To: Design
From: Engineering manager
Subject: Kick-off, folding inversion table for home use

People with stiff or aching backs want to hang by the ankles at home, at any angle they choose, without a helper. We want a manual gravity inversion table: the user stands on, secures the ankles, lies back and tips head down by body balance alone. Plan for 20,000 a year.

What it must do:
- Carry a 136 kg user, with no permanent bending at 1.5 times that load.
- Fit users from 1.45 to 1.95 m tall, adjustable to within 25 mm.
- Turn from a feet-down rest to vertical head down and back, controlled by the user's arm movements. Each handhold must take a 300 N pull.
- Let the user limit the angle before getting on, and suit both cautious and practised users.
- Hold bare or shod ankles, adjustable over at least 50 mm and to within 20 mm.
- Need no more than 50 N to release any catch.
- Stay on its feet when the user steps on, with nothing fixed to the floor.

Where it lives:
- Dry indoor rooms with a 2.4 m ceiling and hard floors that it must not mark.
- Its feet may take up 1350 mm of floor lengthwise, and the stand may be 800 mm wide.
- It must fold by hand, without tools.
- It may weigh 30 kg at most, because owners will move it themselves.

Nothing else has to mate with it.

We are an ordinary fitness-equipment maker. We have sewing and upholstery, machining, press work, laser cutting, tube work, welding and painting in house. Outside suppliers cover castings, forgings, extrusions, mouldings, springs, plating, timber and standard hardware.

The designer's answer:

**What the body asks for**

A 136 kg user weighs 1335 N, or 2003 N at 1.5 times.

Two cases govern. In one the user hangs from the ankles. In the other he stands upright on the foot bar with the table set for the tallest user.

Standing height sets the adjustment. The centre of mass lies at about 0.56 of stature above the soles, so it runs from 812 to 1092 mm. The foot bar must follow that range.

**Where the axis goes**

With the axis at the pad's surface, the body's centre would lie some 100 mm above it and the user would topple over. I put the axis 139 mm in front of the pad, so small arm movements shift the balance. Three bolt positions, 25 mm apart, bring the bed nearer the axis for users who want it to tip more readily.

The axis is 1062 mm high. A 1.95 m user's head hangs about 860 mm below it, which leaves 200 mm to the floor. The foot bar then reaches about 2.22 m.

**A stand the head can swing through**

A fixed four-post frame would be stiff but would not fold. I choose two hinged frames. The rear legs carry the pivots and have no crossbar, so the 438 mm wide upholstered pad swings through the 620 mm between them.

Hinged spreaders could hold the frames apart, at the price of extra links and joints. Instead, each front leg is welded to a U-shaped bracket that straddles the rear leg. Its web closes on that leg above the hinge bolt and stops the spread. One 6 mm ring pin locks both sides, because the front legs form one welded frame.

The rear legs lean 32° and the front legs 36°. At the tallest setting the foot bar lies 130 mm beyond the front floor tube, so the user's tipping moment is 1335 N × 0.130 m = 174 Nm. The table's own weight holds an estimated 185 Nm. With the front legs also at 32°, the tube would lie 86 mm further back and the user would put 288 Nm on it.

The legs are 40 x 30 mm tube. The front leg bends most at its top while the user hangs, with about 460 N under each front foot: 460 × 0.612 = 282 Nm, or 129 MPa in its 1.5 mm wall.

**One boom for every height**

Two side rails would need two locks kept in step. A single 30 mm square boom in a 38 mm square spine needs one. Seventeen holes 20 mm apart give 320 mm of travel and put the top of the foot bar 798 to 1118 mm from the axis, measured along the bed.

The boom bends most where it rests on the stand's bumper: 2003 N × 424 mm / 2460 mm³ = 345 MPa, plus 6 MPa of pull. That calls for S355 steel and a 3 mm wall. A 2 mm wall would see over 450 MPa.

A friction clamp alone could slip. An 8 mm spring-loaded pin therefore carries the load in double shear, 2003 / (2 × 50) = 20 MPa, and a knob only takes out rattle. Split nylon bushes guide the boom. Its end cap meets them at the tallest hole and a cross pin at the shortest, so it cannot slide out.

**Holding the ankles**

Heels rest in two rubber cups that swivel on a 22 mm rod. Two foam rollers close on the insteps. A screw spindle of 1.5 mm pitch would need 40 turns for 60 mm, so the rollers sit on a sprung slide with five lock holes 15 mm apart. The pin's long stem brings its knob up towards the user's hand.

**Pivots and bed frame**

Each side has a 24 mm axle in nylon bushes, which suit slow, part-turn motion. The axle is welded to a 30 x 6 mm arm. At its first bolt hole the arm sees 1001 N × 150 mm / 876 mm³ = 171 MPa.

The arms bolt to uprights on a yoke across the spine. Gussets spread the yoke's moment along the spine's side walls.

**Getting back up, and stopping**

Bent 25 mm tube handles loop over the pivots and run down behind the rear legs, so there is a grip through most of the turn. A webbing tether with a cam buckle hooks between crossbar and spine to set the angle. Without it, a rubber buffer on the bed meets the crossbar.

**Making 20,000 a year**

- Frames are sawn, jig-drilled, MIG-welded and powder-coated tube. They need vent holes and room for the coat in sliding fits.
- Brackets, arms and gussets are stamped, with holes kept clear of bends and edges.
- Handles are bent at radii of at least two diameters, and the root is then milled.
- Axles and lock barrels are turned. Lock pins have a short collar that can be upset.
- Bushes and caps are moulded in nylon or TPE, with draft. Cups and bumper are moulded rubber, and the pad and rollers are moulded foam.
- The board is routed plywood under a stretched vinyl cover.

Fasteners, knobs, ring pin, retaining clips, buffer, tether hooks and buckle are bought. Structural bolts are M6 and M8.

**Order of assembly**

1. Weld and coat the frames, then fit floor caps, pivot bushes and bumper.
2. Bolt the front frame to the rear and insert the ring pin.
3. Push the axles in from inside and retain them with discs and screws.
4. Upholster the board, screw it to the bed frame, and bolt the bed between the arms.
5. Build the ankle clamp and foot bar onto the boom.
6. Put cap and bushes in the spine, slide in the boom, pin the cap through access holes, and fit the height lock and clamp knob.
7. Add handles and tether.

**Check against the brief**

- **136 kg at 1.5 times: missed at the bar's outer edge, otherwise to be tested.** With the weight on the bar's centre line the main members pass by hand, except the boom, whose 351 of 355 MPa leaves out its own weight and the wall's tolerance. At the edge the boom sees 376 MPa, so it needs steel of 420 MPa yield. Local stress at the front leg's mitre, the gussets and the boom cap may start yielding below the rated load. Each needs reinforcing, to be sized by calculation, and a proof test must settle it.
- **Users 1.45 to 1.95 m: met for the foot bar's reach,** 798 to 1118 mm for the 812 to 1092 mm needed, in 20 mm steps where 25 mm is allowed. The tallest user's head extends about 150 mm past the pad's end. The pad must be that much longer.
- **Vertical head down: missed at the first balance setting,** where the bed turns 136° and stops 2° short. It just reaches vertical at the second and passes it by 3° at the third. The crossbar must move 36 mm down the front legs, which brings it 21 mm forward, with bumper and buffer reset to suit. The ankle socket would then hit it at the shortest hole, so the boom must stop one hole sooner, at 818 mm, still within 6 mm of the shortest user's 812 mm.
- **Control by arm movement: to be tested.** The shortest users may balance only about 15° head down and need the handles to go further.
- **300 N handholds: met in the tube** for a pull in the handle's plane, at 198 of 355 MPa. Weld, bracket and a sideways pull are to be worked out, then tested.
- **Angle limit: to be tested.** The tether sets it, but its snatch load, against the 5 kN of its hooks and buckle, and the blow of an untethered swing on the buffer must be calculated and then tested.
- **Cautious and practised users: to be tested.** There are three balance settings, but at the third the axis lies only 89 mm in front of the pad, about 10 mm behind the body's centre. The steps must shrink to 15 mm, which keeps the axis 109 mm in front of the pad. That is only 9 mm beyond an estimated centre, so the third setting must be tried with heavy users, whose centre lies further out.
- **Ankles: met for the adjustment,** 60 mm in 15 mm steps, against 50 and 20 mm. The hold on bare and shod feet is to be tested.
- **Catches: to be tested.** The springs of the two lock pins alone need 43 and 40 N. The boom's weight adds friction on the height pin unless the user takes it off by hand, the slide's load does so on the ankle pin, and the ring pin's pull is not yet known. All three pulls must be worked out and then tested before release, and a lock pin that comes out above 50 N needs a softer spring.
- **Stability: missed at the bar's outer edge.** With the weight on the bar's centre line, 174 Nm against an estimated 185 Nm is too close to call, and 31 mm further out the user puts 215 Nm on the table. The front floor tube needs feet that reach 100 mm further forward, which cuts this to 1335 N × 0.061 m = 81 Nm but bends the front legs more. The model below still lacks every change named in this list, and all of them must go in before release.
- **Ceiling: met,** 2.22 m under 2.4 m.
- **Floor space: met,** 1222 mm long of 1350 mm and 702 mm wide of 800 mm. The longer feet will make it 1322 mm.
- **Floor marking: met by the feet,** which stand on soft caps. The tether's steel hook could touch the floor if the strap is let out while unhooked from the bed, so it needs a plastic coat.
- **Folding: met.** Pull the pin, tip the table back, and the front frame swings in 68°.
- **30 kg: missed, at 34 kg.** Strength took the weight, and removing it would also reduce the moment that resists tipping. Would 34 kg, plus what these changes add, do if the table rolled on two wheels?

design.py (build123d, millimetres) builds the pieces and their assembly, and ends with product, the parts list, where each made piece names the folder of its shop programs. Its other words: bodies: what moves as one, the first standing still; joins: how the copies of a body hold; joints: a tree, each at 0 in the pose drawn; after: joints that move first; holds_by: the pair that keeps a setting, or hand, or load; loose: taken away before the rest moves; lifted: off the floor for this move; stops: copies that meet at the end of a range; springs: their two ends; order: each copy with the way it comes from, and how far; show: about six seconds of the product at work; comes_out: pulls right out; carries: the load of its use; yearly: how many are made in a year; spec: the ratings, loads, sizes and flows of such a product. Part 1 of 2:

FILE: design.py
"""Folding gravity inversion table. Front is the foot end (+x); the near side is -y."""
from math import asin, cos, degrees, hypot, radians, sin, sqrt, tan

from build123d import *


# Bolts
M6_HOLE, M8_HOLE, M8_CORE, TAP_ROOM, WASHER_T = 6.6, 9, 6.8, 4, 1.6
TIGHT, SOFT_GRIP, PLUG_GRIP = 0.08, 1, 0.7  # on the diameter: hard plastic, foam and rubber, soft caps and plugs
M6_WELD_HOLE, M8_WELD_HOLE = 8, 10.5  # for the centring collars of DIN 929 weld nuts
WELD_PLAY = 0.25  # across a hole that a tube is welded through

# Stand. Places on a leg are measured down from its top, only the vent's up from the floor tube's axis.
PIVOT_H, REAR_LEAN, FRONT_LEAN = 1062, 32, 36
LEG_Y = 325
LEG_D, LEG_W = 40, 30
REAR_LEG, FRONT_LEG = (LEG_D, LEG_W, 2, 3), (LEG_D, LEG_W, 1.5, 3)  # depth, width, wall, corner
FLOOR_D, ROUND_WALL, FLOOR_L = 50, 1.5, 694
CAP_WALL, CAP_L = 3, 38
FLOOR_Z = FLOOR_D / 2 + CAP_WALL
HANDLE_BOLTS, LOCK_AT, HINGE_AT = (86, 128), 211, 252
HINGE_HOLE, LOCK_HOLE, VENT_D, VENT_AT = 8.5, 7, 4, 100
RING_PIN_D, RING_PIN_L = 6, 45  # locks the far hinge open
BRACKET_T, BRACKET_REACH, HINGE_PLAY, HANDLE_PLAY = 3, 17, 0.5, 0.4
WEB_X = LEG_D / 2 + BRACKET_T
HINGE_FLANGE = [(-WEB_X, -186, 0), (BRACKET_REACH, -186, 8), (BRACKET_REACH, -268, 8), (-14, -268, 6), (-14, -238, 2), (-WEB_X, -238, 0)]  # x, z, corner
HANDLE_FLANGE = [(-WEB_X, -71, 0), (BRACKET_REACH, -71, 8), (BRACKET_REACH, -145, 8), (-WEB_X, -145, 0)]
FRONT_MITRE = 90 - REAR_LEAN - FRONT_LEAN
CROSSBAR_D, CROSSBAR_L, CROSSBAR_AT = 38, 2 * LEG_Y - LEG_W, 483
BUMPER_D, BUMPER_BORE, BUMPER_SEAT, BUMPER_SKIRT = 36, 12, 3, 4
BUMPER_HOLE, BUMPER_PILOT = 5, 3.8

# Pivots
BARREL_D, BARREL_WALL, BARREL_L = 38, 4, 80
BUSH_L, BUSH_FLANGE_D, BUSH_FLANGE_T, BUSH_PLAY = 14, 36, 2, 0.5
AXLE_D, SPIGOT_D, AXLE_THREAD, END_PLAY = 24, 16, 16, 1
SPIGOT_L = 11
END_DISC_D, END_DISC_T = 32, 3
DOME_H, DOME_RIM, DOME_HOLE = 6.5, 3.5, 15
ARM_W, ARM_T, ARM_L = 30, 6, 249
ARM_BOLTS = (150, 235)
BALANCE_STEPS = (0, 25, 50)  # each brings the bed nearer the pivot, so that it tips further
BARREL_Y = LEG_Y + LEG_W / 2 - BARREL_L
ARM_Y = BARREL_Y - BUSH_FLANGE_T - END_PLAY / 2 - ARM_T
AXLE_L = BARREL_L + 2 * BUSH_FLANGE_T + END_PLAY

# Handles: straights and (angle, radius) bends from the root to the tail
HANDLE_D, HANDLE_WALL, SLEEVE_D = 25, 2.5, 33
ROOT_AT, ROOT_ANGLE, ROOT_R, ROOT_L, ROOT_STOCK, SLEEVE_TURN = 110, 50, 50, 10, 30, 12
BOW_R = 125
HANDLE_BOW = [55, (180, BOW_R), 320, (60, BOW_R), 90]

# Bed. x runs from the pivot to the foot; depths are measured behind the pivot.
REST_ANGLE, BOOM_DEPTH = 48, 201
SPINE_TUBE, BOOM = (38, 38, 2, 4), (30, 30, 3, 4)
SOCKET, STEM = (36, 36, 2.5, 4), (30, 30, 2, 3)  # ankle socket; ankle slide and stub
SPINE_W, BOOM_W, SOCKET_W = SPINE_TUBE[0], BOOM[0], SOCKET[0]
SPINE_SPAN = (-535, 476)
YOKE = (40, 30, 2, 3)
GUSSET_T, GUSSET = 3, [(-30, 6, 3), (-30, -57, 6), (32, -57, 10), (110, -12, 6), (110, 6, 3)]  # x, height over the spine's axis, corner
UPRIGHT, UPRIGHT_SPAN = (40, 14, 4), (128, 253)
CROSS_TUBE, CROSS_L, CROSS_XS, BOARD_GAP = (40, 20, 2, 3.5), 110, (-420, 220), 2
PAD_SCREW_Y, PAD_HEAD_HOLE = 105, 14
STOP_ANGLE, STOP_ANGLE_W = (50, 65, 5), 46  # leg across the spine's end, leg under the board, thickness
PAD_OUTLINE = [(410, 120, 50), (365, 183, 120), (115, 218, 900), (-80, 218, 900), (-655, 163, 120), (-710, 60, 50)]  # x, half width, corner
BOARD_T, FOAM_T, COVER_T, COVER_WRAP, PAD_EDGE = 15, 25, 1, 20, 24
SEAM_H, SEAM_W, SEAM_DEPTH = 27, 1.5, 0.4
T_NUT_D, T_NUT_FLANGE, T_NUT_SINK = 7.5, 19, 1.5
CLAMP_X, BED_LOOP_X, BUFFER_X, BUFFER_D, BUFFER_H, BUFFER_STUD = 320, 220, -582, 25, 8, 18
YOKE_Z = -(SPINE_W + YOKE[1]) / 2
YOKE_WINDOW = [(x * (YOKE[0] + WELD_PLAY) / 2, YOKE_Z + z * (YOKE[1] + WELD_PLAY) / 2, YOKE[3]) for x, z in [(-1, -1), (1, -1), (1, 1), (-1, 1)]]
BOARD_DEPTH = BOOM_DEPTH - SPINE_W / 2 - BOARD_GAP
BUFFER_DEPTH = BOARD_DEPTH + STOP_ANGLE[2]
YOKE_L = 2 * (ARM_Y - UPRIGHT[2])

# Boom and height setting
BOOM_TOP, SOCKET_X, SOCKET_ANGLE = 140, 826, 75
HEIGHT_PIN_X, HEIGHT_PITCH, HOLES_BELOW, HOLES_ABOVE = 450, 20, 9, 7
HEIGHT_HOLES = [HEIGHT_PIN_X + HEIGHT_PITCH * k for k in range(-HOLES_ABOVE, HOLES_BELOW + 1)]
TICKS = [x + 2 * HEIGHT_PITCH for x in HEIGHT_HOLES]
TICK_L, TICK_R, TICK_DEPTH = 12, 1.5, 0.2
GUIDE_W, GUIDE_BORE_W, GUIDE_CORNER, GUIDE_SPLIT, GUIDE_COLLAR, GUIDE_DRAFT = 33.6, 30.5, 2.2, 10, 2, 0.5  # boom bushes
LUG_XS, LUG_HOLE, LUG_PLAY = (300, 360), 10, 0.3
GUIDE_TOP = BOOM_TOP + HOLES_ABOVE * HEIGHT_PITCH
BOOM_CAP_T, BOOM_CAP_STEM, BOOM_CAP_L, CAP_PIN_AT, ACCESS_D = 3, (23.4, 23.4, 2.6, 1.5), 22, 12, 8

# Ankle clamp. x runs along the socket from the boom's centre line.
SOCKET_SPAN = (-64, 92)
HEEL_X, ROD_D, ROD_HOLE, HEEL_ROD_L = 785, 22, 22.5, 284
ROD_WALL, ROD_WELD_HOLE = 2.5, ROD_D + WELD_PLAY  # heel rod and roller bar
CUP_Y, CUP_W, CUP_H, CUP_BACK, CUP_REACH, CUP_ROUND = 80, 77, 114, 17, 41, 46
TROUGH_R, TROUGH_Z, CUP_HEEL = 33, 16, 8
CUP_POCKET = (52, 30, 24, 31)  # wide, long, deep, from the rod
CLIP_T, CLIP_H, CLIP_REACH = 1.5, 62, 22
CLIP_FLANGE = [(-CUP_BACK - CLIP_T, CLIP_H / 2, 0), (CLIP_REACH, CLIP_H / 2, 4), (CLIP_REACH, -CLIP_H / 2, 4), (-CUP_BACK - CLIP_T, -CLIP_H / 2, 0)]
RING_D, RING_T, RING_PLAY = 31, 1.5, 0.3
ROLLER_X, ROLLER_Y, ROLLER_L, ROLLER_D, ROLLER_WAIST, ROLLER_BULGE = 168, 21, 140, 80, 64, 27
SLIDE_SPAN = (22, ROLLER_X + 28)
ANKLE_PIN_X, ANKLE_PITCH, ANKLE_STEPS, ANKLE_HOLE = 61, 15, 4, 9
ANKLE_TRAVEL = ANKLE_PITCH * ANKLE_STEPS
STOP_X, SLOT_W, ANCHOR_X, SPRING_PIN_X, SPRING_PIN_D = 40, 6.5, -44, 140, 5
BOOM_STOP_X = BOOM_TOP - BOOM_CAP_T - HOLES_BELOW * HEIGHT_PITCH - SPRING_PIN_D / 2

# Foot bar
STUB_X, STUB_ANGLE, STUB_L, STUB_BOLT = 18, 62, 139, 120
FOOT_STEM, FOOT_STEM_TOP = (25, 25, 2, 3), 60
FOOT_X, FOOT_MITRE, FOOT_L = 167, 20, 310
FOOT_BAR = (70, 30, 1.5, 14.9)

# Lock pins: z runs out from the face of the tube
PIN_D, PIN_HOLE, COLLAR_D, COLLAR_T, PIN_THREAD = 8, 8.5, 12.5, 3, 11
LOCK_D, BOSS_H, LOCK_THREAD, LOCK_PITCH, LOCK_GAP = 22, 12, 18, 1.5, 1.5
COLLAR_BORE, SPRING_BORE, GUIDE_BORE, LOCK_ROOF = 13, 11.5, 8.3, 3
LOCK_FLATS, LOCK_FLATS_L = 19, 7  # for a spanner
HEIGHT_LOCK = {"tip": SPINE_W + 2, "chamfer": 0.5, "stroke": 37, "top": 82}
ANKLE_LOCK = {"tip": 8, "chamfer": 0.3, "stroke": 6.5, "top": 30}
BALL_D, STEM_D, STEM_L, STEM_THREAD = 25, 15, 80, 14

# Springs: wire, outside, active coils, free length, fitted length
HEIGHT_SPRING = (1.1, 11, 26, 111, HEIGHT_LOCK["top"] - LOCK_ROOF - COLLAR_T)
ANKLE_SPRING = (1.2, 11, 7, 30, ANKLE_LOCK["top"] - LOCK_ROOF - COLLAR_T)
HOOK_ROOM = 3.4  # from the centre of an anchor to the coils
RETURN_SPRING = (1.4, 14, 54, 100, SPRING_PIN_X - ANCHOR_X - 2 * HOOK_ROOM)

# Plugs
PLUG_WALL, PLUG_L, PLUG_BAND, PLUG_T, PLUG_ROUND, DRAFT = 1.5, 12, 3, 2.5, 0.6, 1

# Tether
LOOP_WIRE, LOOP_R, LOOP_SIDE, LOOP_GAP, LOOP_Y = 8, 10, 12, 1, -50
BAR_D, HOOK_L, HOOK_LEAN = 5, 38, 58  # wire of the hooks and bars of the buckle
STRAP_W, STRAP_T, EYE_R, EYE_TURN, LAP_L, LAP_GAP = 38, 1.5, 3.25, 30, 38, 0.1
SHORT_RUN, BUCKLE_L, LONG_RUN, TAIL_RUN, TAIL_TURN, TETHER_YAW = 104, 30, 292, 328, 173, -12
EYE_SLOPE = (2 * EYE_R * cos(radians(EYE_TURN)) - STRAP_T - LAP_GAP) / sin(radians(EYE_TURN))
EYE = [LAP_L, (-EYE_TURN, EYE_R), EYE_SLOPE, (180 + EYE_TURN, EYE_R)]
EYE_START = (-LAP_L - 2 * EYE_R * sin(radians(EYE_TURN)) - EYE_SLOPE * cos(radians(EYE_TURN)), EYE_R - STRAP_T - LAP_GAP)
SHORT_STRAP = [*EYE, SHORT_RUN, *EYE[::-1]]
LONG_STRAP = [*EYE, LONG_RUN, (-TAIL_TURN, EYE_R), TAIL_RUN]

# Frames
REAR = Pos(0, 0, PIVOT_H) * Rot(0, REAR_LEAN, 0)
FRONT = REAR * Pos(WEB_X, 0, -LOCK_AT) * Rot(0, -REAR_LEAN - FRONT_LEAN, 0)
BED = Pos(0, 0, PIVOT_H) * Rot(0, REST_ANGLE, 0)
SPINE = BED * Pos(0, 0, -BOOM_DEPTH)
PAD = BED * Pos(0, 0, -BOARD_DEPTH)
ANKLE = SPINE * Pos(SOCKET_X, 0, 0) * Rot(0, -SOCKET_ANGLE, 0)
STUB = ANKLE * Pos(STUB_X, 0, 0) * Rot(0, STUB_ANGLE, 0)
FOOT = STUB * Pos(FOOT_X, 0, 0) * Rot(0, FOOT_MITRE - 90, 0)
CROSSBAR = (FRONT * Pos(0, 0, -CROSSBAR_AT)).position
REAR_L = (PIVOT_H - FLOOR_Z) / cos(radians(REAR_LEAN))
FRONT_L = (FRONT.position.Z - FLOOR_Z) / cos(radians(FRONT_LEAN))
BUMPER_H = -(SPINE.inverse() * Pos(CROSSBAR)).position.Z - BOOM_W / 2  # above the crossbar's axis
SWING_R = hypot(CROSSBAR.X, PIVOT_H - CROSSBAR.Z)
TILT = 180 - degrees(asin((BOOM_DEPTH + BOOM_W / 2 + BUMPER_H) / SWING_R) + asin((BUFFER_DEPTH + BUFFER_H + CROSSBAR_D / 2) / SWING_R))
ALONG_Y = (90, 0, 0)
BASE = (Align.CENTER, Align.CENTER, Align.MIN)
TOP = (Align.CENTER, Align.CENTER, Align.MAX)


def box_tube(size, start, end, plane=Plane.YZ):
    """Rectangular tube along the plane's normal."""
    w, h, wall, corner = size
    with BuildPart() as tube:
        with BuildSketch(plane.offset(start)):
            RectangleRounded(w, h, corner)
            RectangleRounded(w - 2 * wall, h - 2 * wall, corner - wall, mode=Mode.SUBTRACT)
        extrude(amount=end - start)
    return tube.part


def round_tube(d, wall, start, end):
    """Round tube along z."""
    with BuildPart() as tube:
        with BuildSketch(Plane.XY.offset(start)):
            Circle(d / 2)
            Circle(d / 2 - wall, mode=Mode.SUBTRACT)
        extrude(amount=end - start)
    return tube.part


def turned(profile):
    """A round piece about z from its (radius, z) corners."""
    with BuildPart() as piece:
        with BuildSketch(Plane.XZ):
            Polygon(*profile, align=None)
        revolve(axis=Axis.Z)
    return piece.part


def tapped_end(z, depth, inward):
    """Profile corners of a blind M8 thread, from its mouth to the axis."""
    end, floor = z + inward * depth, z + inward * (depth + TAP_ROOM)
    return [(4, z), (4, end), (M8_CORE / 2, end), (M8_CORE / 2, floor), (0, floor + inward * 2)]


def rounded_polygon(corners):
    """A sketch from (x, y, radius) corners."""
    with BuildSketch() as outline:
        Polygon(*[(x, y) for x, y, _ in corners], align=None)
        for x, y, r in corners:
            if r:
                fillet(outline.vertices().sort_by_distance((x, y, 0))[0], r)
    return outline.sketch


def bent_line(steps, start=(0, 0), heading=0):
    """A centre line in XY: a number is a straight, (angle, radius) a bend to the left."""
    at, way = Vector(start), Vector(1, 0).rotate(Axis.Z, heading)
    with BuildLine() as line:
        for step in steps:
            edge = JernArc(at, way, step[1], step[0]) if isinstance(step, tuple) else Line(at, at + way * step)
            at, way = edge @ 1, edge % 1
    return line.wire()


def bent_tube(path, d, bore=0):
    with BuildPart() as tube:
        with BuildSketch(Plane(path @ 0, x_dir=(0, 0, 1), z_dir=path % 0)):
            Circle(d / 2)
            if bore:
                Circle(bore / 2, mode=Mode.SUBTRACT)
        sweep(path=path)
    return tube.part


def cross_holes(d, places, width=100):
    """Holes along y at (x, z), in the piece being built."""
    with Locations(*[(x, 0, z) for x, z in places]):
        Cylinder(d / 2, width, rotation=ALONG_Y, mode=Mode.SUBTRACT)


def wall_holes(d, xs, wall):
    """Holes through one wall of a tube that lies along x; wall is that side's direction."""
    with Locations(*[Plane((x, 0, 0), z_dir=wall) for x in xs]):
        Cylinder(d / 2, SPINE_W, align=BASE, mode=Mode.SUBTRACT)


def mitre(x, angle, keep):
    """Saws the piece being built through (x, 0, 0), angle off square."""
    split(bisect_by=Plane((x, 0, 0), z_dir=(cos(radians(angle)), 0, -sin(radians(angle)))), keep=keep)


def notch_reach(leg, d):
    """How far a leg's end stays from the axis of the tube that it is notched onto."""
    return round(sqrt((d / 2) ** 2 - (LEG_D / 2 - leg[2]) ** 2))


def u_bracket(inside, t, flange):
    """A U that opens to +x, bent at radius t; flange is its outline from the side, from the web's back."""
    with BuildPart() as bracket:
        extrude(Plane.XZ * rounded_polygon(flange), inside, both=True)
        with BuildSketch():
            with Locations((flange[0][0] + inside, 0)):
                RectangleRounded(2 * inside, inside + 2 * t, 2 * t)
                RectangleRounded(2 * inside - 2 * t, inside, t, mode=Mode.SUBTRACT)
        extrude(amount=REAR_L, both=True, mode=Mode.INTERSECT)
    return bracket.part


# Stand


def make_rear_leg():
    with BuildPart() as leg:
        add(box_tube(REAR_LEG, notch_reach(REAR_LEG, FLOOR_D) - REAR_L, -notch_reach(REAR_LEG, BARREL_D), Plane.XY))
        cross_holes(BARREL_D, [(0, 0)])
        cross_holes(FLOOR_D, [(0, -REAR_L)])
        cross_holes(M8_HOLE, [(0, -at) for at in HANDLE_BOLTS])
        cross_holes(LOCK_HOLE, [(0, -LOCK_AT)])
        cross_holes(HINGE_HOLE, [(0, -HINGE_AT)])
    return leg.part


def make_front_leg():
    with BuildPart() as leg:
        add(box_tube(FRONT_LEG, notch_reach(FRONT_LEG, FLOOR_D) - FRONT_L, LEG_D, Plane.XY))
        split(bisect_by=Plane.XY.rotated((0, -FRONT_MITRE, 0)), keep=Keep.BOTTOM)
        cross_holes(FLOOR_D, [(0, -FRONT_L)])
        with Locations(Plane((0, 0, VENT_AT - FRONT_L), z_dir=(-1, 0, 0))):
            Cylinder(VENT_D / 2, LEG_D, align=BASE, mode=Mode.SUBTRACT)  # weld vent
    return leg.part


def make_floor_tube():
    return round_tube(FLOOR_D, ROUND_WALL, -FLOOR_L / 2, FLOOR_L / 2)


def cap_notch():
    """Room for the leg and its weld, on the cap's +y side."""
    with BuildPart() as notch:
        with BuildSketch(Plane.XZ):
            with Locations((0, LEG_Y + LEG_W / 2 + 3 - FLOOR_L / 2)):
                Trapezoid(LEG_D + 8, CAP_L, 87, align=(Align.CENTER, Align.MAX))
        extrude(amount=-FLOOR_D)
    return notch.part


def make_floor_cap():
    """The tube's end is at z = 0."""
    bore, depth = (FLOOR_D - PLUG_GRIP) / 2, CAP_L - CAP_WALL
    with BuildPart() as cap:
        add(turned([(0, CAP_WALL), (FLOOR_Z - 0.4, CAP_WALL), (FLOOR_Z, -depth), (FLOOR_D / 2, -depth), (bore, 0), (0, 0)]))
        fillet(cap.edges().sort_by(Axis.Z)[-1], CAP_WALL)
        add(cap_notch(), mode=Mode.SUBTRACT)
    return cap.part


def make_crossbar():
    with BuildPart() as bar:
        add(round_tube(CROSSBAR_D, ROUND_WALL, -CROSSBAR_L / 2, CROSSBAR_L / 2), rotation=ALONG_Y)
        with Locations(Rot(0, REST_ANGLE, 0)):
            Cylinder(BUMPER_PILOT / 2, CROSSBAR_D, align=BASE, mode=Mode.SUBTRACT)
    return bar.part


def make_bumper():
    """Its saddle sits on the crossbar, whose axis is y."""
    with BuildPart() as bumper:
        with BuildSketch(Plane.XY.offset(CROSSBAR_D / 2 - BUMPER_SKIRT)):
            Circle(BUMPER_D / 2)
        extrude(amount=BUMPER_H - CROSSBAR_D / 2 + BUMPER_SKIRT, taper=5)
        fillet(bumper.edges().sort_by(Axis.Z)[-1], 3)
        cross_holes(CROSSBAR_D, [(0, 0)])
        with Locations((0, 0, BUMPER_H)):
            CounterBoreHole(BUMPER_HOLE / 2, BUMPER_BORE / 2, BUMPER_H - CROSSBAR_D / 2 - BUMPER_SEAT)
    return bumper.part


def make_hinge_bracket():
    """In the rear leg's frame, turned half round. Its web closes on that leg and stops the stand's spread."""
    with BuildPart() as bracket:
        add(u_bracket(LEG_W + 2 * HINGE_PLAY, BRACKET_T, HINGE_FLANGE))
        cross_holes(HINGE_HOLE, [(0, -HINGE_AT)])
        cross_holes(LOCK_HOLE, [(0, -LOCK_AT)])
    return bracket.part


# Handles

HANDLE_ROOT = Vector(WEB_X, -ROOT_AT)
SLEEVE_START = bent_line([ROOT_L, (ROOT_ANGLE - SLEEVE_TURN, ROOT_R)], HANDLE_ROOT, 90 - ROOT_ANGLE) @ 1
HANDLE_START = HANDLE_ROOT - Vector(ROOT_STOCK, 0).rotate(Axis.Z, 90 - ROOT_ANGLE)
HANDLE_STEPS = [ROOT_STOCK + ROOT_L, (ROOT_ANGLE, ROOT_R), *HANDLE_BOW]
SLEEVE_STEPS = [(SLEEVE_TURN, ROOT_R), *HANDLE_BOW]
HANDLE_PATH = bent_line(HANDLE_STEPS, HANDLE_START, 90 - ROOT_ANGLE)
FIXING_HOLES = [HANDLE_PATH.edges()[k] @ 0.5 for k in (2, 4)]  # hold the tube for its mitre; on the neutral axis, under the sleeve


def make_handle_bracket():
    with BuildPart() as bracket:
        add(u_bracket(LEG_W + 2 * HANDLE_PLAY, BRACKET_T, HANDLE_FLANGE))
        cross_holes(M8_HOLE, [(0, -at) for at in HANDLE_BOLTS])
    return bracket.part


def make_handle():
    with BuildPart() as handle:
        add(bent_tube(HANDLE_PATH, HANDLE_D, HANDLE_D - 2 * HANDLE_WALL))
        with Locations((WEB_X, -ROOT_AT)):
            Box(2 * ROOT_STOCK, 4 * ROOT_STOCK, 2 * HANDLE_D, align=(Align.MAX, Align.CENTER, Align.CENTER), mode=Mode.SUBTRACT)
        with Locations(*FIXING_HOLES):
            Hole(M6_HOLE / 2)
    return handle.part


def make_handle_sleeve():
    return bent_tube(bent_line(SLEEVE_STEPS, SLEEVE_START, 90 - SLEEVE_TURN), SLEEVE_D, HANDLE_D - SOFT_GRIP)


# Pivots


def make_pivot_barrel():
    return round_tube(BARREL_D, BARREL_WALL, 0, BARREL_L)


def make_pivot_bush():
    seat, bore, flange = (BARREL_D + TIGHT) / 2 - BARREL_WALL, (AXLE_D + BUSH_PLAY) / 2, BUSH_FLANGE_D / 2
    return turned([(bore, BUSH_FLANGE_T), (flange, BUSH_FLANGE_T), (flange, 0), (seat, 0), (seat, -PLUG_BAND), (seat - 0.25, -BUSH_L), (bore + 0.15, -BUSH_L)])

def make_axle():
    """The spigot stands out of the arm for a 4 mm fillet weld all round; the far end is tapped M8."""
    r, s = AXLE_D / 2, SPIGOT_D / 2 - 0.1
    return turned([(0, -SPIGOT_L), (s - 1, -SPIGOT_L), (s, 1 - SPIGOT_L), (s, 0), (r, 0), (r, AXLE_L - 1), (r - 1, AXLE_L), *tapped_end(AXLE_L, AXLE_THREAD, -1)])


def make_end_disc():
    return round_tube(END_DISC_D, (END_DISC_D - M8_HOLE) / 2, 0, END_DISC_T)


def make_pivot_dome():
    """A soft cap over the end disc; the screw's head shows through it."""
    r, bore, hole = BARREL_D / 2, (END_DISC_D - PLUG_GRIP) / 2, DOME_HOLE / 2
    with BuildPart() as dome:
        with BuildSketch(Plane.XZ):
            with BuildLine():
                Polyline((hole, DOME_H), (hole, END_DISC_T), (bore, END_DISC_T), (bore, 0), (r, 0), (r, DOME_RIM))
                RadiusArc((hole, DOME_H), (r, DOME_RIM), r)
            make_face()
        revolve(axis=Axis.Z)
    return dome.part


ARM_HOLES = [ARM_BOLTS[0]] + [ARM_BOLTS[1] - step for step in BALANCE_STEPS]
UPRIGHT_HOLES = [ARM_BOLTS[0] + step for step in BALANCE_STEPS]


def make_pivot_arm():
    with BuildPart() as arm:
        with BuildSketch() as outline:
            Rectangle(ARM_W, ARM_L, align=(Align.CENTER, Align.MAX))
            fillet(outline.vertices().group_by(Axis.Y)[0], ARM_T)
            Circle(ARM_W / 2)
            Circle(SPIGOT_D / 2, mode=Mode.SUBTRACT)
            with Locations(*[(0, -at) for at in ARM_HOLES]):
                Circle(M8_HOLE / 2, mode=Mode.SUBTRACT)
        extrude(amount=ARM_T)
    return arm.part


# Bed


def make_spine():
    with BuildPart() as spine:
        add(box_tube(SPINE_TUBE, *SPINE_SPAN))
        cross_holes(PIN_HOLE, [(HEIGHT_PIN_X, 0)])
        cross_holes(SPRING_PIN_D, [(BOOM_STOP_X, 0)])
        cross_holes(ACCESS_D, [(BOOM_TOP + CAP_PIN_AT, 0)])
        cross_holes(LUG_HOLE, [(x, 0) for x in LUG_XS])
        wall_holes(M8_WELD_HOLE, [CLAMP_X], (0, 0, -1))
    return spine.part


def make_boom_bush():
    """One of two halves; z runs out from the spine's axis. The boom keeps its lugs in the spine's wall, and the gap between the halves clears the tube's seam and the clamp stud."""
    edge, end = Plane.XY.offset(GUIDE_SPLIT / 2), SPINE_SPAN[1] + GUIDE_COLLAR
    with BuildPart() as bush:
        with BuildSketch(edge):
            with Locations((GUIDE_TOP, 0)):
                Rectangle(end - GUIDE_TOP, GUIDE_W, align=(Align.MIN, Align.CENTER))
        extrude(amount=(GUIDE_W - GUIDE_SPLIT) / 2, taper=GUIDE_DRAFT)
        fillet(bush.edges().group_by(Axis.Z)[-1].filter_by(Axis.X), GUIDE_CORNER)
        with BuildSketch(edge):
            with Locations((end, 0)):
                Rectangle(GUIDE_COLLAR, SPINE_W, align=(Align.MAX, Align.CENTER))
        extrude(amount=(SPINE_W - GUIDE_SPLIT) / 2, taper=GUIDE_DRAFT)
        fillet(bush.edges().group_by(Axis.Z)[-1].filter_by(Axis.X), SPINE_TUBE[3])
        add(boom_way(), mode=Mode.SUBTRACT)
        with BuildSketch(Plane.XY.offset(GUIDE_W / 2)):
            with Locations(*[(x, 0) for x in LUG_XS]):
                Circle((LUG_HOLE - LUG_PLAY) / 2)
                Circle((LUG_HOLE - LUG_PLAY) / 2 - PLUG_WALL, mode=Mode.SUBTRACT)
        extrude(amount=SPINE_TUBE[2])
        with Locations((HEIGHT_PIN_X, 0)):
            Hole(LUG_HOLE / 2)
    return bush.part


def boom_way():
    """The room inside a boom bush, on past its ends."""
    with BuildPart() as room:
        with BuildSketch(Plane.YZ):
            with Locations((0, GUIDE_BORE_W / 2)):
                Rectangle(GUIDE_BORE_W, (GUIDE_BORE_W - GUIDE_SPLIT) / 2, align=(Align.CENTER, Align.MAX))
        extrude(amount=2 * SPINE_SPAN[1])
        draft(room.faces().filter_by(Axis.Y), Plane.XY.offset(GUIDE_BORE_W / 2), GUIDE_DRAFT)
        fillet(room.edges().group_by(Axis.Z)[-1].filter_by(Axis.X), 1)
    return room.part


def make_yoke():
    return box_tube(YOKE, -YOKE_L / 2, YOKE_L / 2, Plane.XY)


def make_gusset():
    """Lies on the spine's side, round the yoke, and spreads the pivots' moment along that wall."""
    with BuildPart() as gusset:
        with BuildSketch():
            add(rounded_polygon(GUSSET))
            add(rounded_polygon(YOKE_WINDOW), mode=Mode.SUBTRACT)
        extrude(amount=GUSSET_T)
    return gusset.part


def make_upright():
    """A channel for the pivot arm. Behind its last hole a weld nut lies inside the yoke."""
    w, h, wall = UPRIGHT
    with BuildPart() as upright:
        with BuildSketch(Plane.XY.offset(-UPRIGHT_SPAN[1])):
            Rectangle(w, h, align=(Align.CENTER, Align.MIN))
            with Locations((0, wall)):
                Rectangle(w - 2 * wall, h, align=(Align.CENTER, Align.MIN), mode=Mode.SUBTRACT)
        extrude(amount=UPRIGHT_SPAN[1] - UPRIGHT_SPAN[0])
        cross_holes(M8_HOLE, [(0, -at) for at in UPRIGHT_HOLES])
        cross_holes(M8_WELD_HOLE, [(0, -ARM_BOLTS[1])])
    return upright.part


def make_cross_tube():
    """Butts on the spine's side; z runs out from the spine's axis. The pad screw's head passes the back wall and clamps the front one."""
    with BuildPart() as tube:
        add(box_tube(CROSS_TUBE, SPINE_W / 2, SPINE_W / 2 + CROSS_L, Plane.XY))
        cross_holes(M6_HOLE, [(0, PAD_SCREW_Y)])
        with Locations(Plane((0, 0, PAD_SCREW_Y), z_dir=(0, 1, 0))):
            Cylinder(PAD_HEAD_HOLE / 2, CROSS_TUBE[1], align=BASE, mode=Mode.SUBTRACT)
    return tube.part


def make_stop_angle():
    """Closes the spine's head end and carries the buffer; x runs headward from that end, and z back from the board."""
    down, along, t = STOP_ANGLE
    with BuildPart() as angle:
        with BuildSketch(Plane.XZ):
            Polygon((0, 0), (along, 0), (along, t), (t, t), (t, down), (0, down), align=None)
        extrude(amount=STOP_ANGLE_W / 2, both=True)
        with Locations((SPINE_SPAN[0] - BUFFER_X, 0)):
            Hole(M6_HOLE / 2)
    return angle.part


PAD_SCREWS = [(x, side * PAD_SCREW_Y) for x in CROSS_XS for side in (-1, 1)]
T_NUTS = [*PAD_SCREWS, (BUFFER_X, 0)]


def pad_sketch(grow=0):
    with BuildSketch() as outline:
        add(rounded_polygon(PAD_OUTLINE + [(x, -y, r) for x, y, r in PAD_OUTLINE[::-1]]))
        if grow:
            offset(amount=grow)
    return outline.sketch


def pad_body(grow, bottom):
    """The pad's shape from the height bottom up, grown all round."""
    with BuildPart() as pad:
        extrude(Pos(0, 0, bottom) * pad_sketch(grow), BOARD_T + FOAM_T + grow - bottom)
        fillet(pad.edges().group_by(Axis.Z)[-1], PAD_EDGE + grow)
    return pad.part


def make_board():
    with BuildPart() as board:
        extrude(pad_sketch(), BOARD_T)
        with Locations(*[(x, y, BOARD_T) for x, y in T_NUTS]):
            CounterBoreHole(T_NUT_D / 2, T_NUT_FLANGE / 2 + 0.5, T_NUT_SINK)
    return board.part


def make_foam():
    return pad_body(0, BOARD_T)


def make_cover():
    with BuildPart() as seam:
        extrude(Pos(0, 0, SEAM_H) * pad_sketch(2 * COVER_T), SEAM_W)
        add(pad_body(COVER_T - SEAM_DEPTH, 0), mode=Mode.SUBTRACT)
    with BuildPart() as cover:
        add(pad_body(COVER_T, -COVER_T))
        add(pad_body(0, 0), mode=Mode.SUBTRACT)
        extrude(pad_sketch(-COVER_WRAP), -COVER_T, mode=Mode.SUBTRACT)
        add(seam.part, mode=Mode.SUBTRACT)
    return cover.part


# Boom, ankle clamp and foot bar

BOOM_END = SOCKET_X - SOCKET_W / 2 / sin(radians(SOCKET_ANGLE))
STUB_START = SOCKET_W / 2 / sin(radians(STUB_ANGLE))
FOOT_STEM_END = FOOT_X - FOOT_BAR[1] / 2 / cos(radians(FOOT_MITRE))
ANKLE_HOLES = [ANKLE_PIN_X + ANKLE_PITCH * k for k in range(ANKLE_STEPS + 1)]
SLOT_SPAN = (STOP_X + (SLOT_W - 6) / 2, STOP_X + ANKLE_TRAVEL - (SLOT_W - 6) / 2)  # its ends meet the M6 stop screw


def make_boom():
    with BuildPart() as tick:  # shallow and round, as it crosses the face that bending stretches
        Cylinder(TICK_R, TICK_L, rotation=ALONG_Y)
        with Locations((0, -TICK_L / 2), (0, TICK_L / 2)):
            Sphere(TICK_R)
    with BuildPart() as boom:
        add(box_tube(BOOM, BOOM_TOP, SOCKET_X))
        mitre(BOOM_END, 90 - SOCKET_ANGLE, Keep.BOTTOM)
        cross_holes(PIN_HOLE, [(x, 0) for x in HEIGHT_HOLES])
        cross_holes(SPRING_PIN_D, [(BOOM_TOP + CAP_PIN_AT, 0)])
        cross_holes(ROD_WELD_HOLE, [(HEEL_X, 0)])
        with Locations(*[(x, 0, BOOM_W / 2 + TICK_R - TICK_DEPTH) for x in TICKS]):
            add(tick.part, mode=Mode.SUBTRACT)
    return boom.part


def make_boom_cap():
    """Pinned in the boom's top end. Its flange meets the bushes at the tallest hole and the stop pin at the shortest."""
    w, h, wall, corner = BOOM_CAP_STEM
    with BuildPart() as cap:
        with BuildSketch():
            RectangleRounded(GUIDE_W, GUIDE_W, GUIDE_CORNER)
            with GridLocations(BOOM_W + SPINE_W, 0, 2, 1):
                Rectangle(SPINE_W, GUIDE_SPLIT, mode=Mode.SUBTRACT)  # room for the spine's seam
        extrude(amount=BOOM_CAP_T)
        with BuildSketch():
            RectangleRounded(w, h, corner)
        extrude(amount=-BOOM_CAP_L, taper=GUIDE_DRAFT)
        with BuildSketch(Plane.XY.offset(-BOOM_CAP_L)):
            RectangleRounded(w - 2 * wall, h - 2 * wall, corner)
        extrude(amount=BOOM_CAP_L, taper=GUIDE_DRAFT, mode=Mode.SUBTRACT)
        fillet(cap.faces().filter_by(Plane.XY).sort_by_distance((0, 0, 0))[0].edges(), PLUG_ROUND)
        cross_holes(SPRING_PIN_D + 0.2, [(0, -CAP_PIN_AT)])
    return cap.part


def make_ankle_socket():
    with BuildPart() as socket:
        add(box_tube(SOCKET, *SOCKET_SPAN))
        cross_holes(M6_HOLE, [(ANCHOR_X, 0)])
        wall_holes(PIN_HOLE, [ANKLE_PIN_X], (0, 0, 1))
        wall_holes(M6_WELD_HOLE, [STOP_X], (0, 1, 0))
    return socket.part


def make_slide_stem():
    with BuildPart() as stem:
        add(box_tube(STEM, *SLIDE_SPAN))
        cross_holes(ROD_WELD_HOLE, [(ROLLER_X, 0)])
        cross_holes(SPRING_PIN_D, [(SPRING_PIN_X, 0)])
        wall_holes(ANKLE_HOLE, ANKLE_HOLES, (0, 0, 1))
        with BuildSketch(Plane.XZ):
            with Locations((sum(SLOT_SPAN) / 2, 0)):
                SlotCenterToCenter(SLOT_SPAN[1] - SLOT_SPAN[0], SLOT_W)
        extrude(amount=-BOOM_W, mode=Mode.SUBTRACT)
    return stem.part


def make_roller_bar():
    return round_tube(ROD_D, ROD_WALL, -ROLLER_Y - ROLLER_L, ROLLER_Y + ROLLER_L)


def make_roller():
    r, bore, end = ROLLER_D / 2, (ROD_D - SOFT_GRIP) / 2, ROLLER_L / 2
    with BuildPart() as roller:
        with BuildSketch():
            with BuildLine():
                Spline((r, end - ROLLER_BULGE), (ROLLER_WAIST / 2, 0), tangents=[(0, -1), (0, -1)])
                JernArc((r, end - ROLLER_BULGE), (0, 1), ROLLER_BULGE, 90)
                Line((r - ROLLER_BULGE, end), (bore, end))
                Line((bore, end), (bore, 0))
                mirror(about=Plane.XZ)
            make_face()
        revolve(axis=Axis.Y)
    return roller.part


def make_heel_rod():
    return round_tube(ROD_D, ROD_WALL, -HEEL_ROD_L / 2, HEEL_ROD_L / 2)


def make_heel_cup():
    """The rod's axis is y. The trough for the heel runs along x and opens to +z; the back is cored out."""
    wide, long, deep, apart = CUP_POCKET
    with BuildPart() as cup:
        with BuildSketch(Plane.XZ) as side:
            with Locations((0, -CUP_BACK)):
                Rectangle(CUP_H, CUP_BACK + CUP_REACH, align=(Align.CENTER, Align.MIN))
            fillet(side.vertices().group_by(Axis.Y)[-1], CUP_ROUND)
            fillet(side.vertices().group_by(Axis.Y)[0], CUP_HEEL)
        extrude(amount=CUP_W / 2, both=True)
        fillet([edge for face in cup.faces().filter_by(Axis.Y) for edge in face.edges()], 3)
        with Locations((0, 0, TROUGH_Z + TROUGH_R)):
            Cylinder(TROUGH_R, 2 * CUP_H, rotation=(0, 90, 0), mode=Mode.SUBTRACT)
        cross_holes(ROD_D - SOFT_GRIP, [(0, 0)])
        with BuildSketch(Plane.XY.offset(-CUP_BACK)):
            with Locations((-apart, 0), (apart, 0)):
                RectangleRounded(long, wide, 6)
        extrude(amount=deep, taper=3, mode=Mode.SUBTRACT)
    return cup.part


def make_cup_bracket():
    with BuildPart() as bracket:
        add(u_bracket(CUP_W, CLIP_T, CLIP_FLANGE))
        cross_holes(ROD_HOLE, [(0, 0)])
    return bracket.part


def make_stub():
    with BuildPart() as stub:
        add(box_tube(STEM, 0, STUB_L))
        mitre(STUB_START, 90 - STUB_ANGLE, Keep.TOP)
        cross_holes(M8_HOLE, [(STUB_BOLT, 0)])
    return stub.part


def make_foot_stem():
    with BuildPart() as stem:
        add(box_tube(FOOT_STEM, FOOT_STEM_TOP, FOOT_X))
        mitre(FOOT_STEM_END, FOOT_MITRE, Keep.BOTTOM)
        cross_holes(M8_HOLE, [(STUB_BOLT, 0)])
    return stem.part


def make_foot_bar():
    return box_tube(FOOT_BAR, -FOOT_L / 2, FOOT_L / 2, Plane.XY)


# Plugs: the flange stands on z = 0, and the hollow stem points down


def round_plug(flange, bore, crown):
    r, slope = (bore + PLUG_GRIP) / 2, PLUG_L * tan(radians(DRAFT))
    inner = (r - PLUG_WALL - slope, 0)
    with BuildPart() as plug:
        with BuildSketch(Plane.XZ) as profile:
            with BuildLine():
                Polyline((flange / 2, 1.5), (flange / 2, 0), (r, 0), (r, -PLUG_BAND), (r - slope, -PLUG_L), (r - PLUG_WALL, -PLUG_L), inner, (0, crown - PLUG_T), (0, crown))
                TangentArc((0, crown), (flange / 2, 1.5), tangent=(1, 0))
            make_face()
            fillet(profile.vertices().sort_by_distance((*inner, 0))[0], PLUG_ROUND)
        revolve(axis=Axis.Z)
    return plug.part


def box_plug(size):
    w, h, wall, corner = size
    inset = wall - PLUG_GRIP / 2
    with BuildPart() as plug:
        with BuildSketch():
            RectangleRounded(w, h, corner)
        extrude(amount=PLUG_T)
        fillet(plug.edges().group_by(Axis.Z)[-1], 2)
        with BuildSketch():
            RectangleRounded(w - 2 * inset, h - 2 * inset, corner - inset)
        extrude(amount=-PLUG_BAND)
        extrude(plug.faces().sort_by(Axis.Z)[0], PLUG_L - PLUG_BAND, taper=DRAFT)
        with BuildSketch(Plane.XY.offset(-PLUG_L)):
            RectangleRounded(w - 2 * (wall + PLUG_WALL), h - 2 * (wall + PLUG_WALL), max(corner - wall - PLUG_WALL, 1.2))
        extrude(amount=PLUG_L, taper=DRAFT, mode=Mode.SUBTRACT)
        fillet(plug.faces().filter_by(Plane.XY).sort_by_distance((0, 0, 0))[0].edges(), PLUG_ROUND)
    return plug.part


def make_handle_plug():
    return round_plug(SLEEVE_D - 2, HANDLE_D - 2 * HANDLE_WALL, 3)


def make_roller_plug():
    return round_plug(35, ROD_D - 2 * ROD_WALL, 3)


def make_rod_plug():
    return round_plug(ROD_D + 1, ROD_D - 2 * ROD_WALL, 6)


def make_cross_plug():
    return box_plug(CROSS_TUBE)


def make_socket_plug():
    return box_plug(SOCKET)


def make_stem_plug():
    return box_plug(STEM)


def make_foot_plug():
    return box_plug(FOOT_BAR)


# Lock pins


def make_lock_boss():
    """Tapped M18 x 1.5."""
    return round_tube(LOCK_D, (LOCK_D - LOCK_THREAD) / 2, 0, BOSS_H)


def barrel_outside(lock):
    r, thread, root, top = LOCK_D / 2, LOCK_THREAD / 2, LOCK_THREAD / 2 - 1, lock["top"]
    return [(root, LOCK_GAP), (thread, LOCK_GAP + 1), (thread, BOSS_H - 2.5), (root, BOSS_H - 2.5), (root, BOSS_H), (r, BOSS_H), (r, top - 1), (r - 1, top)]


def lock_barrel(lock):
    """Screws into the boss. The step in its bore stops the pin's collar before the spring is solid."""
    step, seat = COLLAR_T + lock["stroke"], lock["top"] - LOCK_ROOF
    bore = [(GUIDE_BORE, lock["top"]), (GUIDE_BORE, seat), (SPRING_BORE, seat), (SPRING_BORE, step), (COLLAR_BORE, step), (COLLAR_BORE, LOCK_GAP)]
    with BuildPart() as barrel:
        add(turned(barrel_outside(lock) + [(d / 2, z) for d, z in bore]))
        with Locations((0, 0, lock["top"])), GridLocations(LOCK_FLATS + LOCK_D, 0, 2, 1):
            Box(LOCK_D, LOCK_D, LOCK_FLATS_L, align=TOP, mode=Mode.SUBTRACT)
    return barrel.part


def pin_profile(lock):
    r, c, tip, end = PIN_D / 2, COLLAR_D / 2, -lock["tip"], lock["top"] + 1 + PIN_THREAD
    return [(0, tip), (r - lock["chamfer"], tip), (r, tip + lock["chamfer"]), (r, 0), (c, 0), (c, COLLAR_T), (r, COLLAR_T), (r, end), (0, end)]


def make_height_barrel():
    return lock_barrel(HEIGHT_LOCK)


def make_ankle_barrel():
    return lock_barrel(ANKLE_LOCK)


def make_height_pin():
    return turned(pin_profile(HEIGHT_LOCK))


def make_ankle_pin():
    return turned(pin_profile(ANKLE_LOCK))


STEM_OUTSIDE = [(STEM_D / 2 - 1, 0), (STEM_D / 2, 1), (STEM_D / 2, STEM_L - 1), (STEM_D / 2 - 1, STEM_L), (3, STEM_L), (3, STEM_L + 2.5), (4, STEM_L + 2.5), (4, STEM_L + PIN_THREAD - 1), (3, STEM_L + PIN_THREAD)]


def make_pull_stem():
    """Tapped M8 for the ankle pin below, with an M8 stud for the ball above."""
    return turned([*tapped_end(0, STEM_THREAD, 1)[::-1], *STEM_OUTSIDE, (0, STEM_L + PIN_THREAD)])


def coil(spring):
    return round_tube(spring[1], spring[0], 0, spring[4])


def make_height_spring():
    return coil(HEIGHT_SPRING)


def make_ankle_spring():
    return coil(ANKLE_SPRING)


def make_return_spring():
    return coil(RETURN_SPRING)


# Tether

LOOP_END = (LOOP_SIDE - LOOP_GAP) / 2
LOOP_STEPS = [LOOP_END, *[(120, LOOP_R), LOOP_SIDE] * 2, (120, LOOP_R), LOOP_END]


def make_tether_loop():
    """A triangle whose base lies on y = 0, where the weld shuts it."""
    return bent_tube(bent_line(LOOP_STEPS, (LOOP_GAP / 2, LOOP_WIRE / 2)), LOOP_WIRE)

def webbing(steps):
    """The first sewn eye lies round the y axis."""
    path = Plane.ZX * bent_line(steps, EYE_START)
    with BuildPart() as strap:
        with BuildSketch(Plane(path @ 0, x_dir=(0, 1, 0), z_dir=path % 0)):
            Rectangle(STRAP_W, STRAP_T)
        sweep(path=path)
    return strap.part


def make_short_strap():
    return webbing(SHORT_STRAP)


def make_long_strap():
    return webbing(LONG_STRAP)


# Bought parts


def make_snap_hook():
    half = STRAP_W / 2 + BAR_D
    with BuildLine(Plane.YZ) as wire:
        FilletPolyline((-half, 0), (half, 0), (half, 10), (9, HOOK_L), (-9, HOOK_L), (-half, 10), radius=4, close=True)
    with BuildPart() as hook:
        with BuildSketch(Plane.XZ):
            Circle(BAR_D / 2)
        sweep(path=wire.wire())
    return hook.part


def make_buckle():
    with BuildPart() as buckle:
        with BuildSketch(Plane.XZ.offset(STRAP_W / 2 + 1)):
            with Locations((4, -BUCKLE_L / 2 - 3)):
                RectangleRounded(20, BUCKLE_L + 20, 6)
        extrude(amount=2.5)
        mirror(about=Plane.XZ)
        with Locations((0, 0, 0), (0, 0, -BUCKLE_L)):
            Cylinder(BAR_D / 2, STRAP_W + 4, rotation=ALONG_Y)
        with Locations((11, 0, -BUCKLE_L / 2 - 3)):
            Box(4, STRAP_W + 4, BUCKLE_L + 6)
        with Locations((EYE_R + STRAP_T / 2 + 2.7, 0, -BUCKLE_L)):
            Cylinder(3, STRAP_W + 4, rotation=ALONG_Y)
    return buckle.part


def make_ball_knob():
    with BuildPart() as knob:
        with Locations((0, 0, 10)):
            Sphere(BALL_D / 2)
        split(bisect_by=Plane.XY)
        Cylinder(4, PIN_THREAD + 1, align=BASE, mode=Mode.SUBTRACT)
    return knob.part


def make_clamp_knob():
    """Star knob with an M8 x 20 stud, whose tip is at z = 0."""
    with BuildPart() as knob:
        add(turned([(0, 0), (3.4, 0), (4, 0.6), (4, 20), (8, 20), (8, 32), (20, 32), (20, 42), (17, 45), (0, 45)]))
        with PolarLocations(23, 7):
            Cylinder(6, 100, mode=Mode.SUBTRACT)
    return knob.part


def button_screw(d, length):
    with BuildPart() as screw:
        add(turned([(0, -length), (d / 2 - 0.6, -length), (d / 2, 0.6 - length), (d / 2, 0), (0, 0)]))
        with BuildSketch(Plane.XZ):
            with BuildLine():
                Polyline((0.35 * d, 0.55 * d), (0, 0.55 * d), (0, 0), (0.875 * d, 0), (0.875 * d, 0.08 * d))
                RadiusArc((0.35 * d, 0.55 * d), (0.875 * d, 0.08 * d), 0.7 * d)
            make_face()
        revolve(axis=Axis.Z)
        with BuildSketch(Plane.XY.offset(0.55 * d)):
            RegularPolygon((d + 2) / 4, 6, major_radius=False)
        extrude(amount=-0.3 * d, mode=Mode.SUBTRACT)
    return screw.part


def hexagon(flats, height, bore=0):
    with BuildPart() as body:
        with BuildSketch():
            RegularPolygon(flats / 2, 6, major_radius=False)
            if bore:
                Circle(bore / 2, mode=Mode.SUBTRACT)
        extrude(amount=height)
    return body.part


def weld_nut(d, flats, height, hole):
    # Its three projections are melted down
    with BuildPart() as nut:
        add(hexagon(flats, height, d))
        add(round_tube(hole - 0.1, (hole - 0.1 - d) / 2, -0.8, 0))
    return nut.part


def hex_bolt(d, length, flats, head):
    with BuildPart() as bolt:
        add(hexagon(flats, head))
        Cylinder(d / 2, length, align=TOP)
    return bolt.part


def lock_nut(d, flats, height, total):
    with BuildPart() as nut:
        add(hexagon(flats, height, d))
        add(round_tube(flats - 1.5, (flats - 1.5 - d) / 2, height, total))
    return nut.part


def washer(d):
    return round_tube(2 * d, (d - 0.4) / 2, 0, WASHER_T)


def spring_pin(length):
    return round_tube(SPRING_PIN_D, 1, -length / 2, length / 2)


def make_push_on_ring():
    return round_tube(RING_D, (RING_D - ROD_D) / 2, 0, RING_T)


def make_t_nut():
    return turned([(3, 0), (T_NUT_FLANGE / 2, 0), (T_NUT_FLANGE / 2, -T_NUT_SINK), (T_NUT_D / 2, -T_NUT_SINK), (T_NUT_D / 2, -10.5), (3, -10.5)])


def make_tapping_screw():
    return turned([(0, -16), (0.5, -16), (2.4, -12.2), (2.4, 0), (4.55, 0), (4.55, 2.3), (3, 4), (0, 4)])


def make_buffer():
    return turned([(0, BUFFER_STUD), (3, BUFFER_STUD), (3, 0), (BUFFER_D / 2, 0), (BUFFER_D / 2, -BUFFER_H), (0, -BUFFER_H)])


def make_ring_pin():
    r = RING_PIN_D / 2
    with BuildPart() as pin:
        add(turned([(0, -RING_PIN_L), (r - 1, -RING_PIN_L), (r, 1 - RING_PIN_L), (r, 0), (5, 0), (5, 8), (0, 8)]))
        with Locations((0, -12, 4)):
            Torus(12, 1)
    return pin.part


# Places

SIDES = (-1, 1)
FLIP = Rot(180, 0, 0)
UP_Y = Rot(*ALONG_Y)
HALF_TURN = Rot(0, 0, 180)


def out(frame, side, y, x=0, z=0):
    """A place on one side of a frame, with its z pointing outward."""
    return frame * Pos(x, side * y, z) * Rot(-90 * side, 0, 0)


def both(frame, y, x=0, z=0):
    return [out(frame, side, y, x, z) for side in SIDES]


def faces(places, grip):
    """The head's and the nut's face of each through bolt."""
    return [place * turn * Pos(0, 0, grip / 2) for place in places for turn in (Pos(), FLIP)]


LEGS = [Pos(0, side * LEG_Y, 0) for side in SIDES]
REAR_FLOOR, FRONT_FLOOR = REAR * Pos(0, 0, -REAR_L), FRONT * Pos(0, 0, -FRONT_L)
FLOOR_CAPS = [frame * Pos(0, side * FLOOR_L / 2, 0) * Rot(0, 0, 90 + 90 * side) * UP_Y for frame in (REAR_FLOOR, FRONT_FLOOR) for side in SIDES]
BUMPER = Pos(CROSSBAR) * Rot(0, REST_ANGLE, 0)
HANDLES = [REAR * leg * UP_Y for leg in LEGS]
HANDLE_TAIL = Location(Plane(HANDLE_PATH @ 1, z_dir=HANDLE_PATH % 1))
HINGE_FACES = faces(both(REAR, LEG_Y, z=-HINGE_AT), LEG_W + 2 * (HINGE_PLAY + BRACKET_T))
HANDLE_FACES = faces([out(REAR, side, LEG_Y, z=-at) for side in SIDES for at in HANDLE_BOLTS], LEG_W + 2 * (HANDLE_PLAY + BRACKET_T))
ARM_FACES = faces(both(BED, ARM_Y + (ARM_T - UPRIGHT[2]) / 2, z=-ARM_BOLTS[0]), ARM_T + UPRIGHT[2])
ARM_SCREWS = both(BED, ARM_Y + ARM_T, z=-ARM_BOLTS[1])
YOKE_NUTS = [place * FLIP for place in both(BED, YOKE_L / 2, z=-ARM_BOLTS[1])]
AXLES = both(BED, ARM_Y + ARM_T)
CROSS_TUBES = [PAD * Pos(x, 0, -CROSS_TUBE[1] / 2) * Rot(0, 0, 90 - 90 * side) * Rot(-90, 0, 0) for x in CROSS_XS for side in SIDES]
PAD_SEATS = [PAD * Pos(x, y, -CROSS_TUBE[2]) * FLIP for x, y in PAD_SCREWS]
RING_PIN = Pos((REAR * Pos(0, LEG_Y + LEG_W / 2 + HINGE_PLAY + BRACKET_T, -LOCK_AT)).position) * Rot(-90, 0, 180)
HEEL = SPINE * Pos(HEEL_X, 0, 0)
CUPS = [Pos(HEEL.position) * Pos(0, side * CUP_Y, 0) for side in SIDES]
ANCHOR_FACES = faces([out(ANKLE, -1, 0, ANCHOR_X)], SOCKET_W)
FOOT_FACES = faces([out(STUB, -1, 0, STUB_BOLT)], BOOM_W)
STOP_SEAT = out(ANKLE, 1, SOCKET_W / 2, STOP_X)
CLAMP = SPINE * Pos(CLAMP_X, 0, 0) * FLIP
HEIGHT_SEAT = out(SPINE, 1, SPINE_W / 2, HEIGHT_PIN_X)
ANKLE_SEAT = ANKLE * Pos(ANKLE_PIN_X, 0, SOCKET_W / 2)
STAND_LOOP = Pos(CROSSBAR) * Pos(0, LOOP_Y, CROSSBAR_D / 2) * Rot(0, 0, 90) * UP_Y
TETHER = Pos(CROSSBAR) * Pos(-24, LOOP_Y - 6, 21) * Rot(0, 0, TETHER_YAW)
BUCKLE = TETHER * Pos(0, 0, -SHORT_RUN)
LOW_HOOK = BUCKLE * Pos(-2 * EYE_R, 0, -BUCKLE_L - LONG_RUN) * FLIP
ON_WASHER = Pos(0, 0, WASHER_T)
ALONG_X = Rot(0, 90, 0)

if __name__ == "__main__":
    m8_washer, m6_washer = washer(8), washer(6)
    m8_nut, m6_nut = lock_nut(8, 13, 6.8, 9.2), lock_nut(6, 10, 5.2, 7)
    stand_bolt, m8_weld_nut = button_screw(8, 50), weld_nut(8, 14, 6.5, M8_WELD_HOLE)

    def copies(piece, places):
        return [place * piece for place in places]

    def seated(piece, places):
        return [place * ON_WASHER * piece for place in places]

    assembly = Compound(children=[
        *copies(make_rear_leg(), [REAR * leg for leg in LEGS]),  # Rear leg
        *copies(make_front_leg(), [FRONT * leg for leg in LEGS]),  # Front leg
        *copies(make_floor_tube(), [REAR_FLOOR * UP_Y, FRONT_FLOOR * UP_Y]),  # Floor tube
        *copies(make_floor_cap(), FLOOR_CAPS),  # Floor cap
        Pos(CROSSBAR) * make_crossbar(),  # Crossbar-1
        BUMPER * make_bumper(),  # Bumper-1
        BUMPER * Pos(0, 0, CROSSBAR_D / 2 + BUMPER_SEAT) * make_tapping_screw(),  # Bumper screw-1
        *copies(make_hinge_bracket(), [REAR * leg * HALF_TURN for leg in LEGS]),  # Hinge bracket
        *copies(m8_washer, HINGE_FACES),  # Hinge washer
        *seated(stand_bolt, HINGE_FACES[::2]),  # Hinge bolt
        *seated(m8_nut, HINGE_FACES[1::2]),  # Hinge nut
        RING_PIN * make_ring_pin(),  # Ring pin-1
        *copies(make_handle_bracket(), [REAR * leg * HALF_TURN for leg in LEGS]),  # Handle bracket
        *copies(make_handle(), HANDLES),  # Handle
        *copies(make_handle_sleeve(), HANDLES),  # Handle sleeve
        *copies(make_handle_plug(), [place * HANDLE_TAIL for place in HANDLES]),  # Handle plug
        *copies(m8_washer, HANDLE_FACES),  # Handle washer
        *seated(stand_bolt, HANDLE_FACES[::2]),  # Handle bolt
        *seated(m8_nut, HANDLE_FACES[1::2]),  # Handle nut
        *copies(make_pivot_barrel(), both(REAR, BARREL_Y)),  # Pivot barrel
        *copies(make_pivot_bush(), [place * end for place in both(REAR, BARREL_Y) for end in (FLIP, Pos(0, 0, BARREL_L))]),  # Pivot bush
        *copies(make_axle(), AXLES),  # Axle
        *copies(make_end_disc(), [place * Pos(0, 0, AXLE_L) for place in AXLES]),  # End disc
        *copies(button_screw(8, 16), [place * Pos(0, 0, AXLE_L + END_DISC_T) for place in AXLES]),  # Axle screw
        *copies(make_pivot_dome(), [place * Pos(0, 0, AXLE_L) for place in AXLES]),  # Pivot dome
        *copies(make_pivot_arm(), [BED * Pos(0, side * ARM_Y, 0) * Rot(0, 0, 90 + 90 * side) * UP_Y for side in SIDES]),  # Pivot arm
        *copies(m8_washer, ARM_FACES + ARM_SCREWS),  # Arm washer
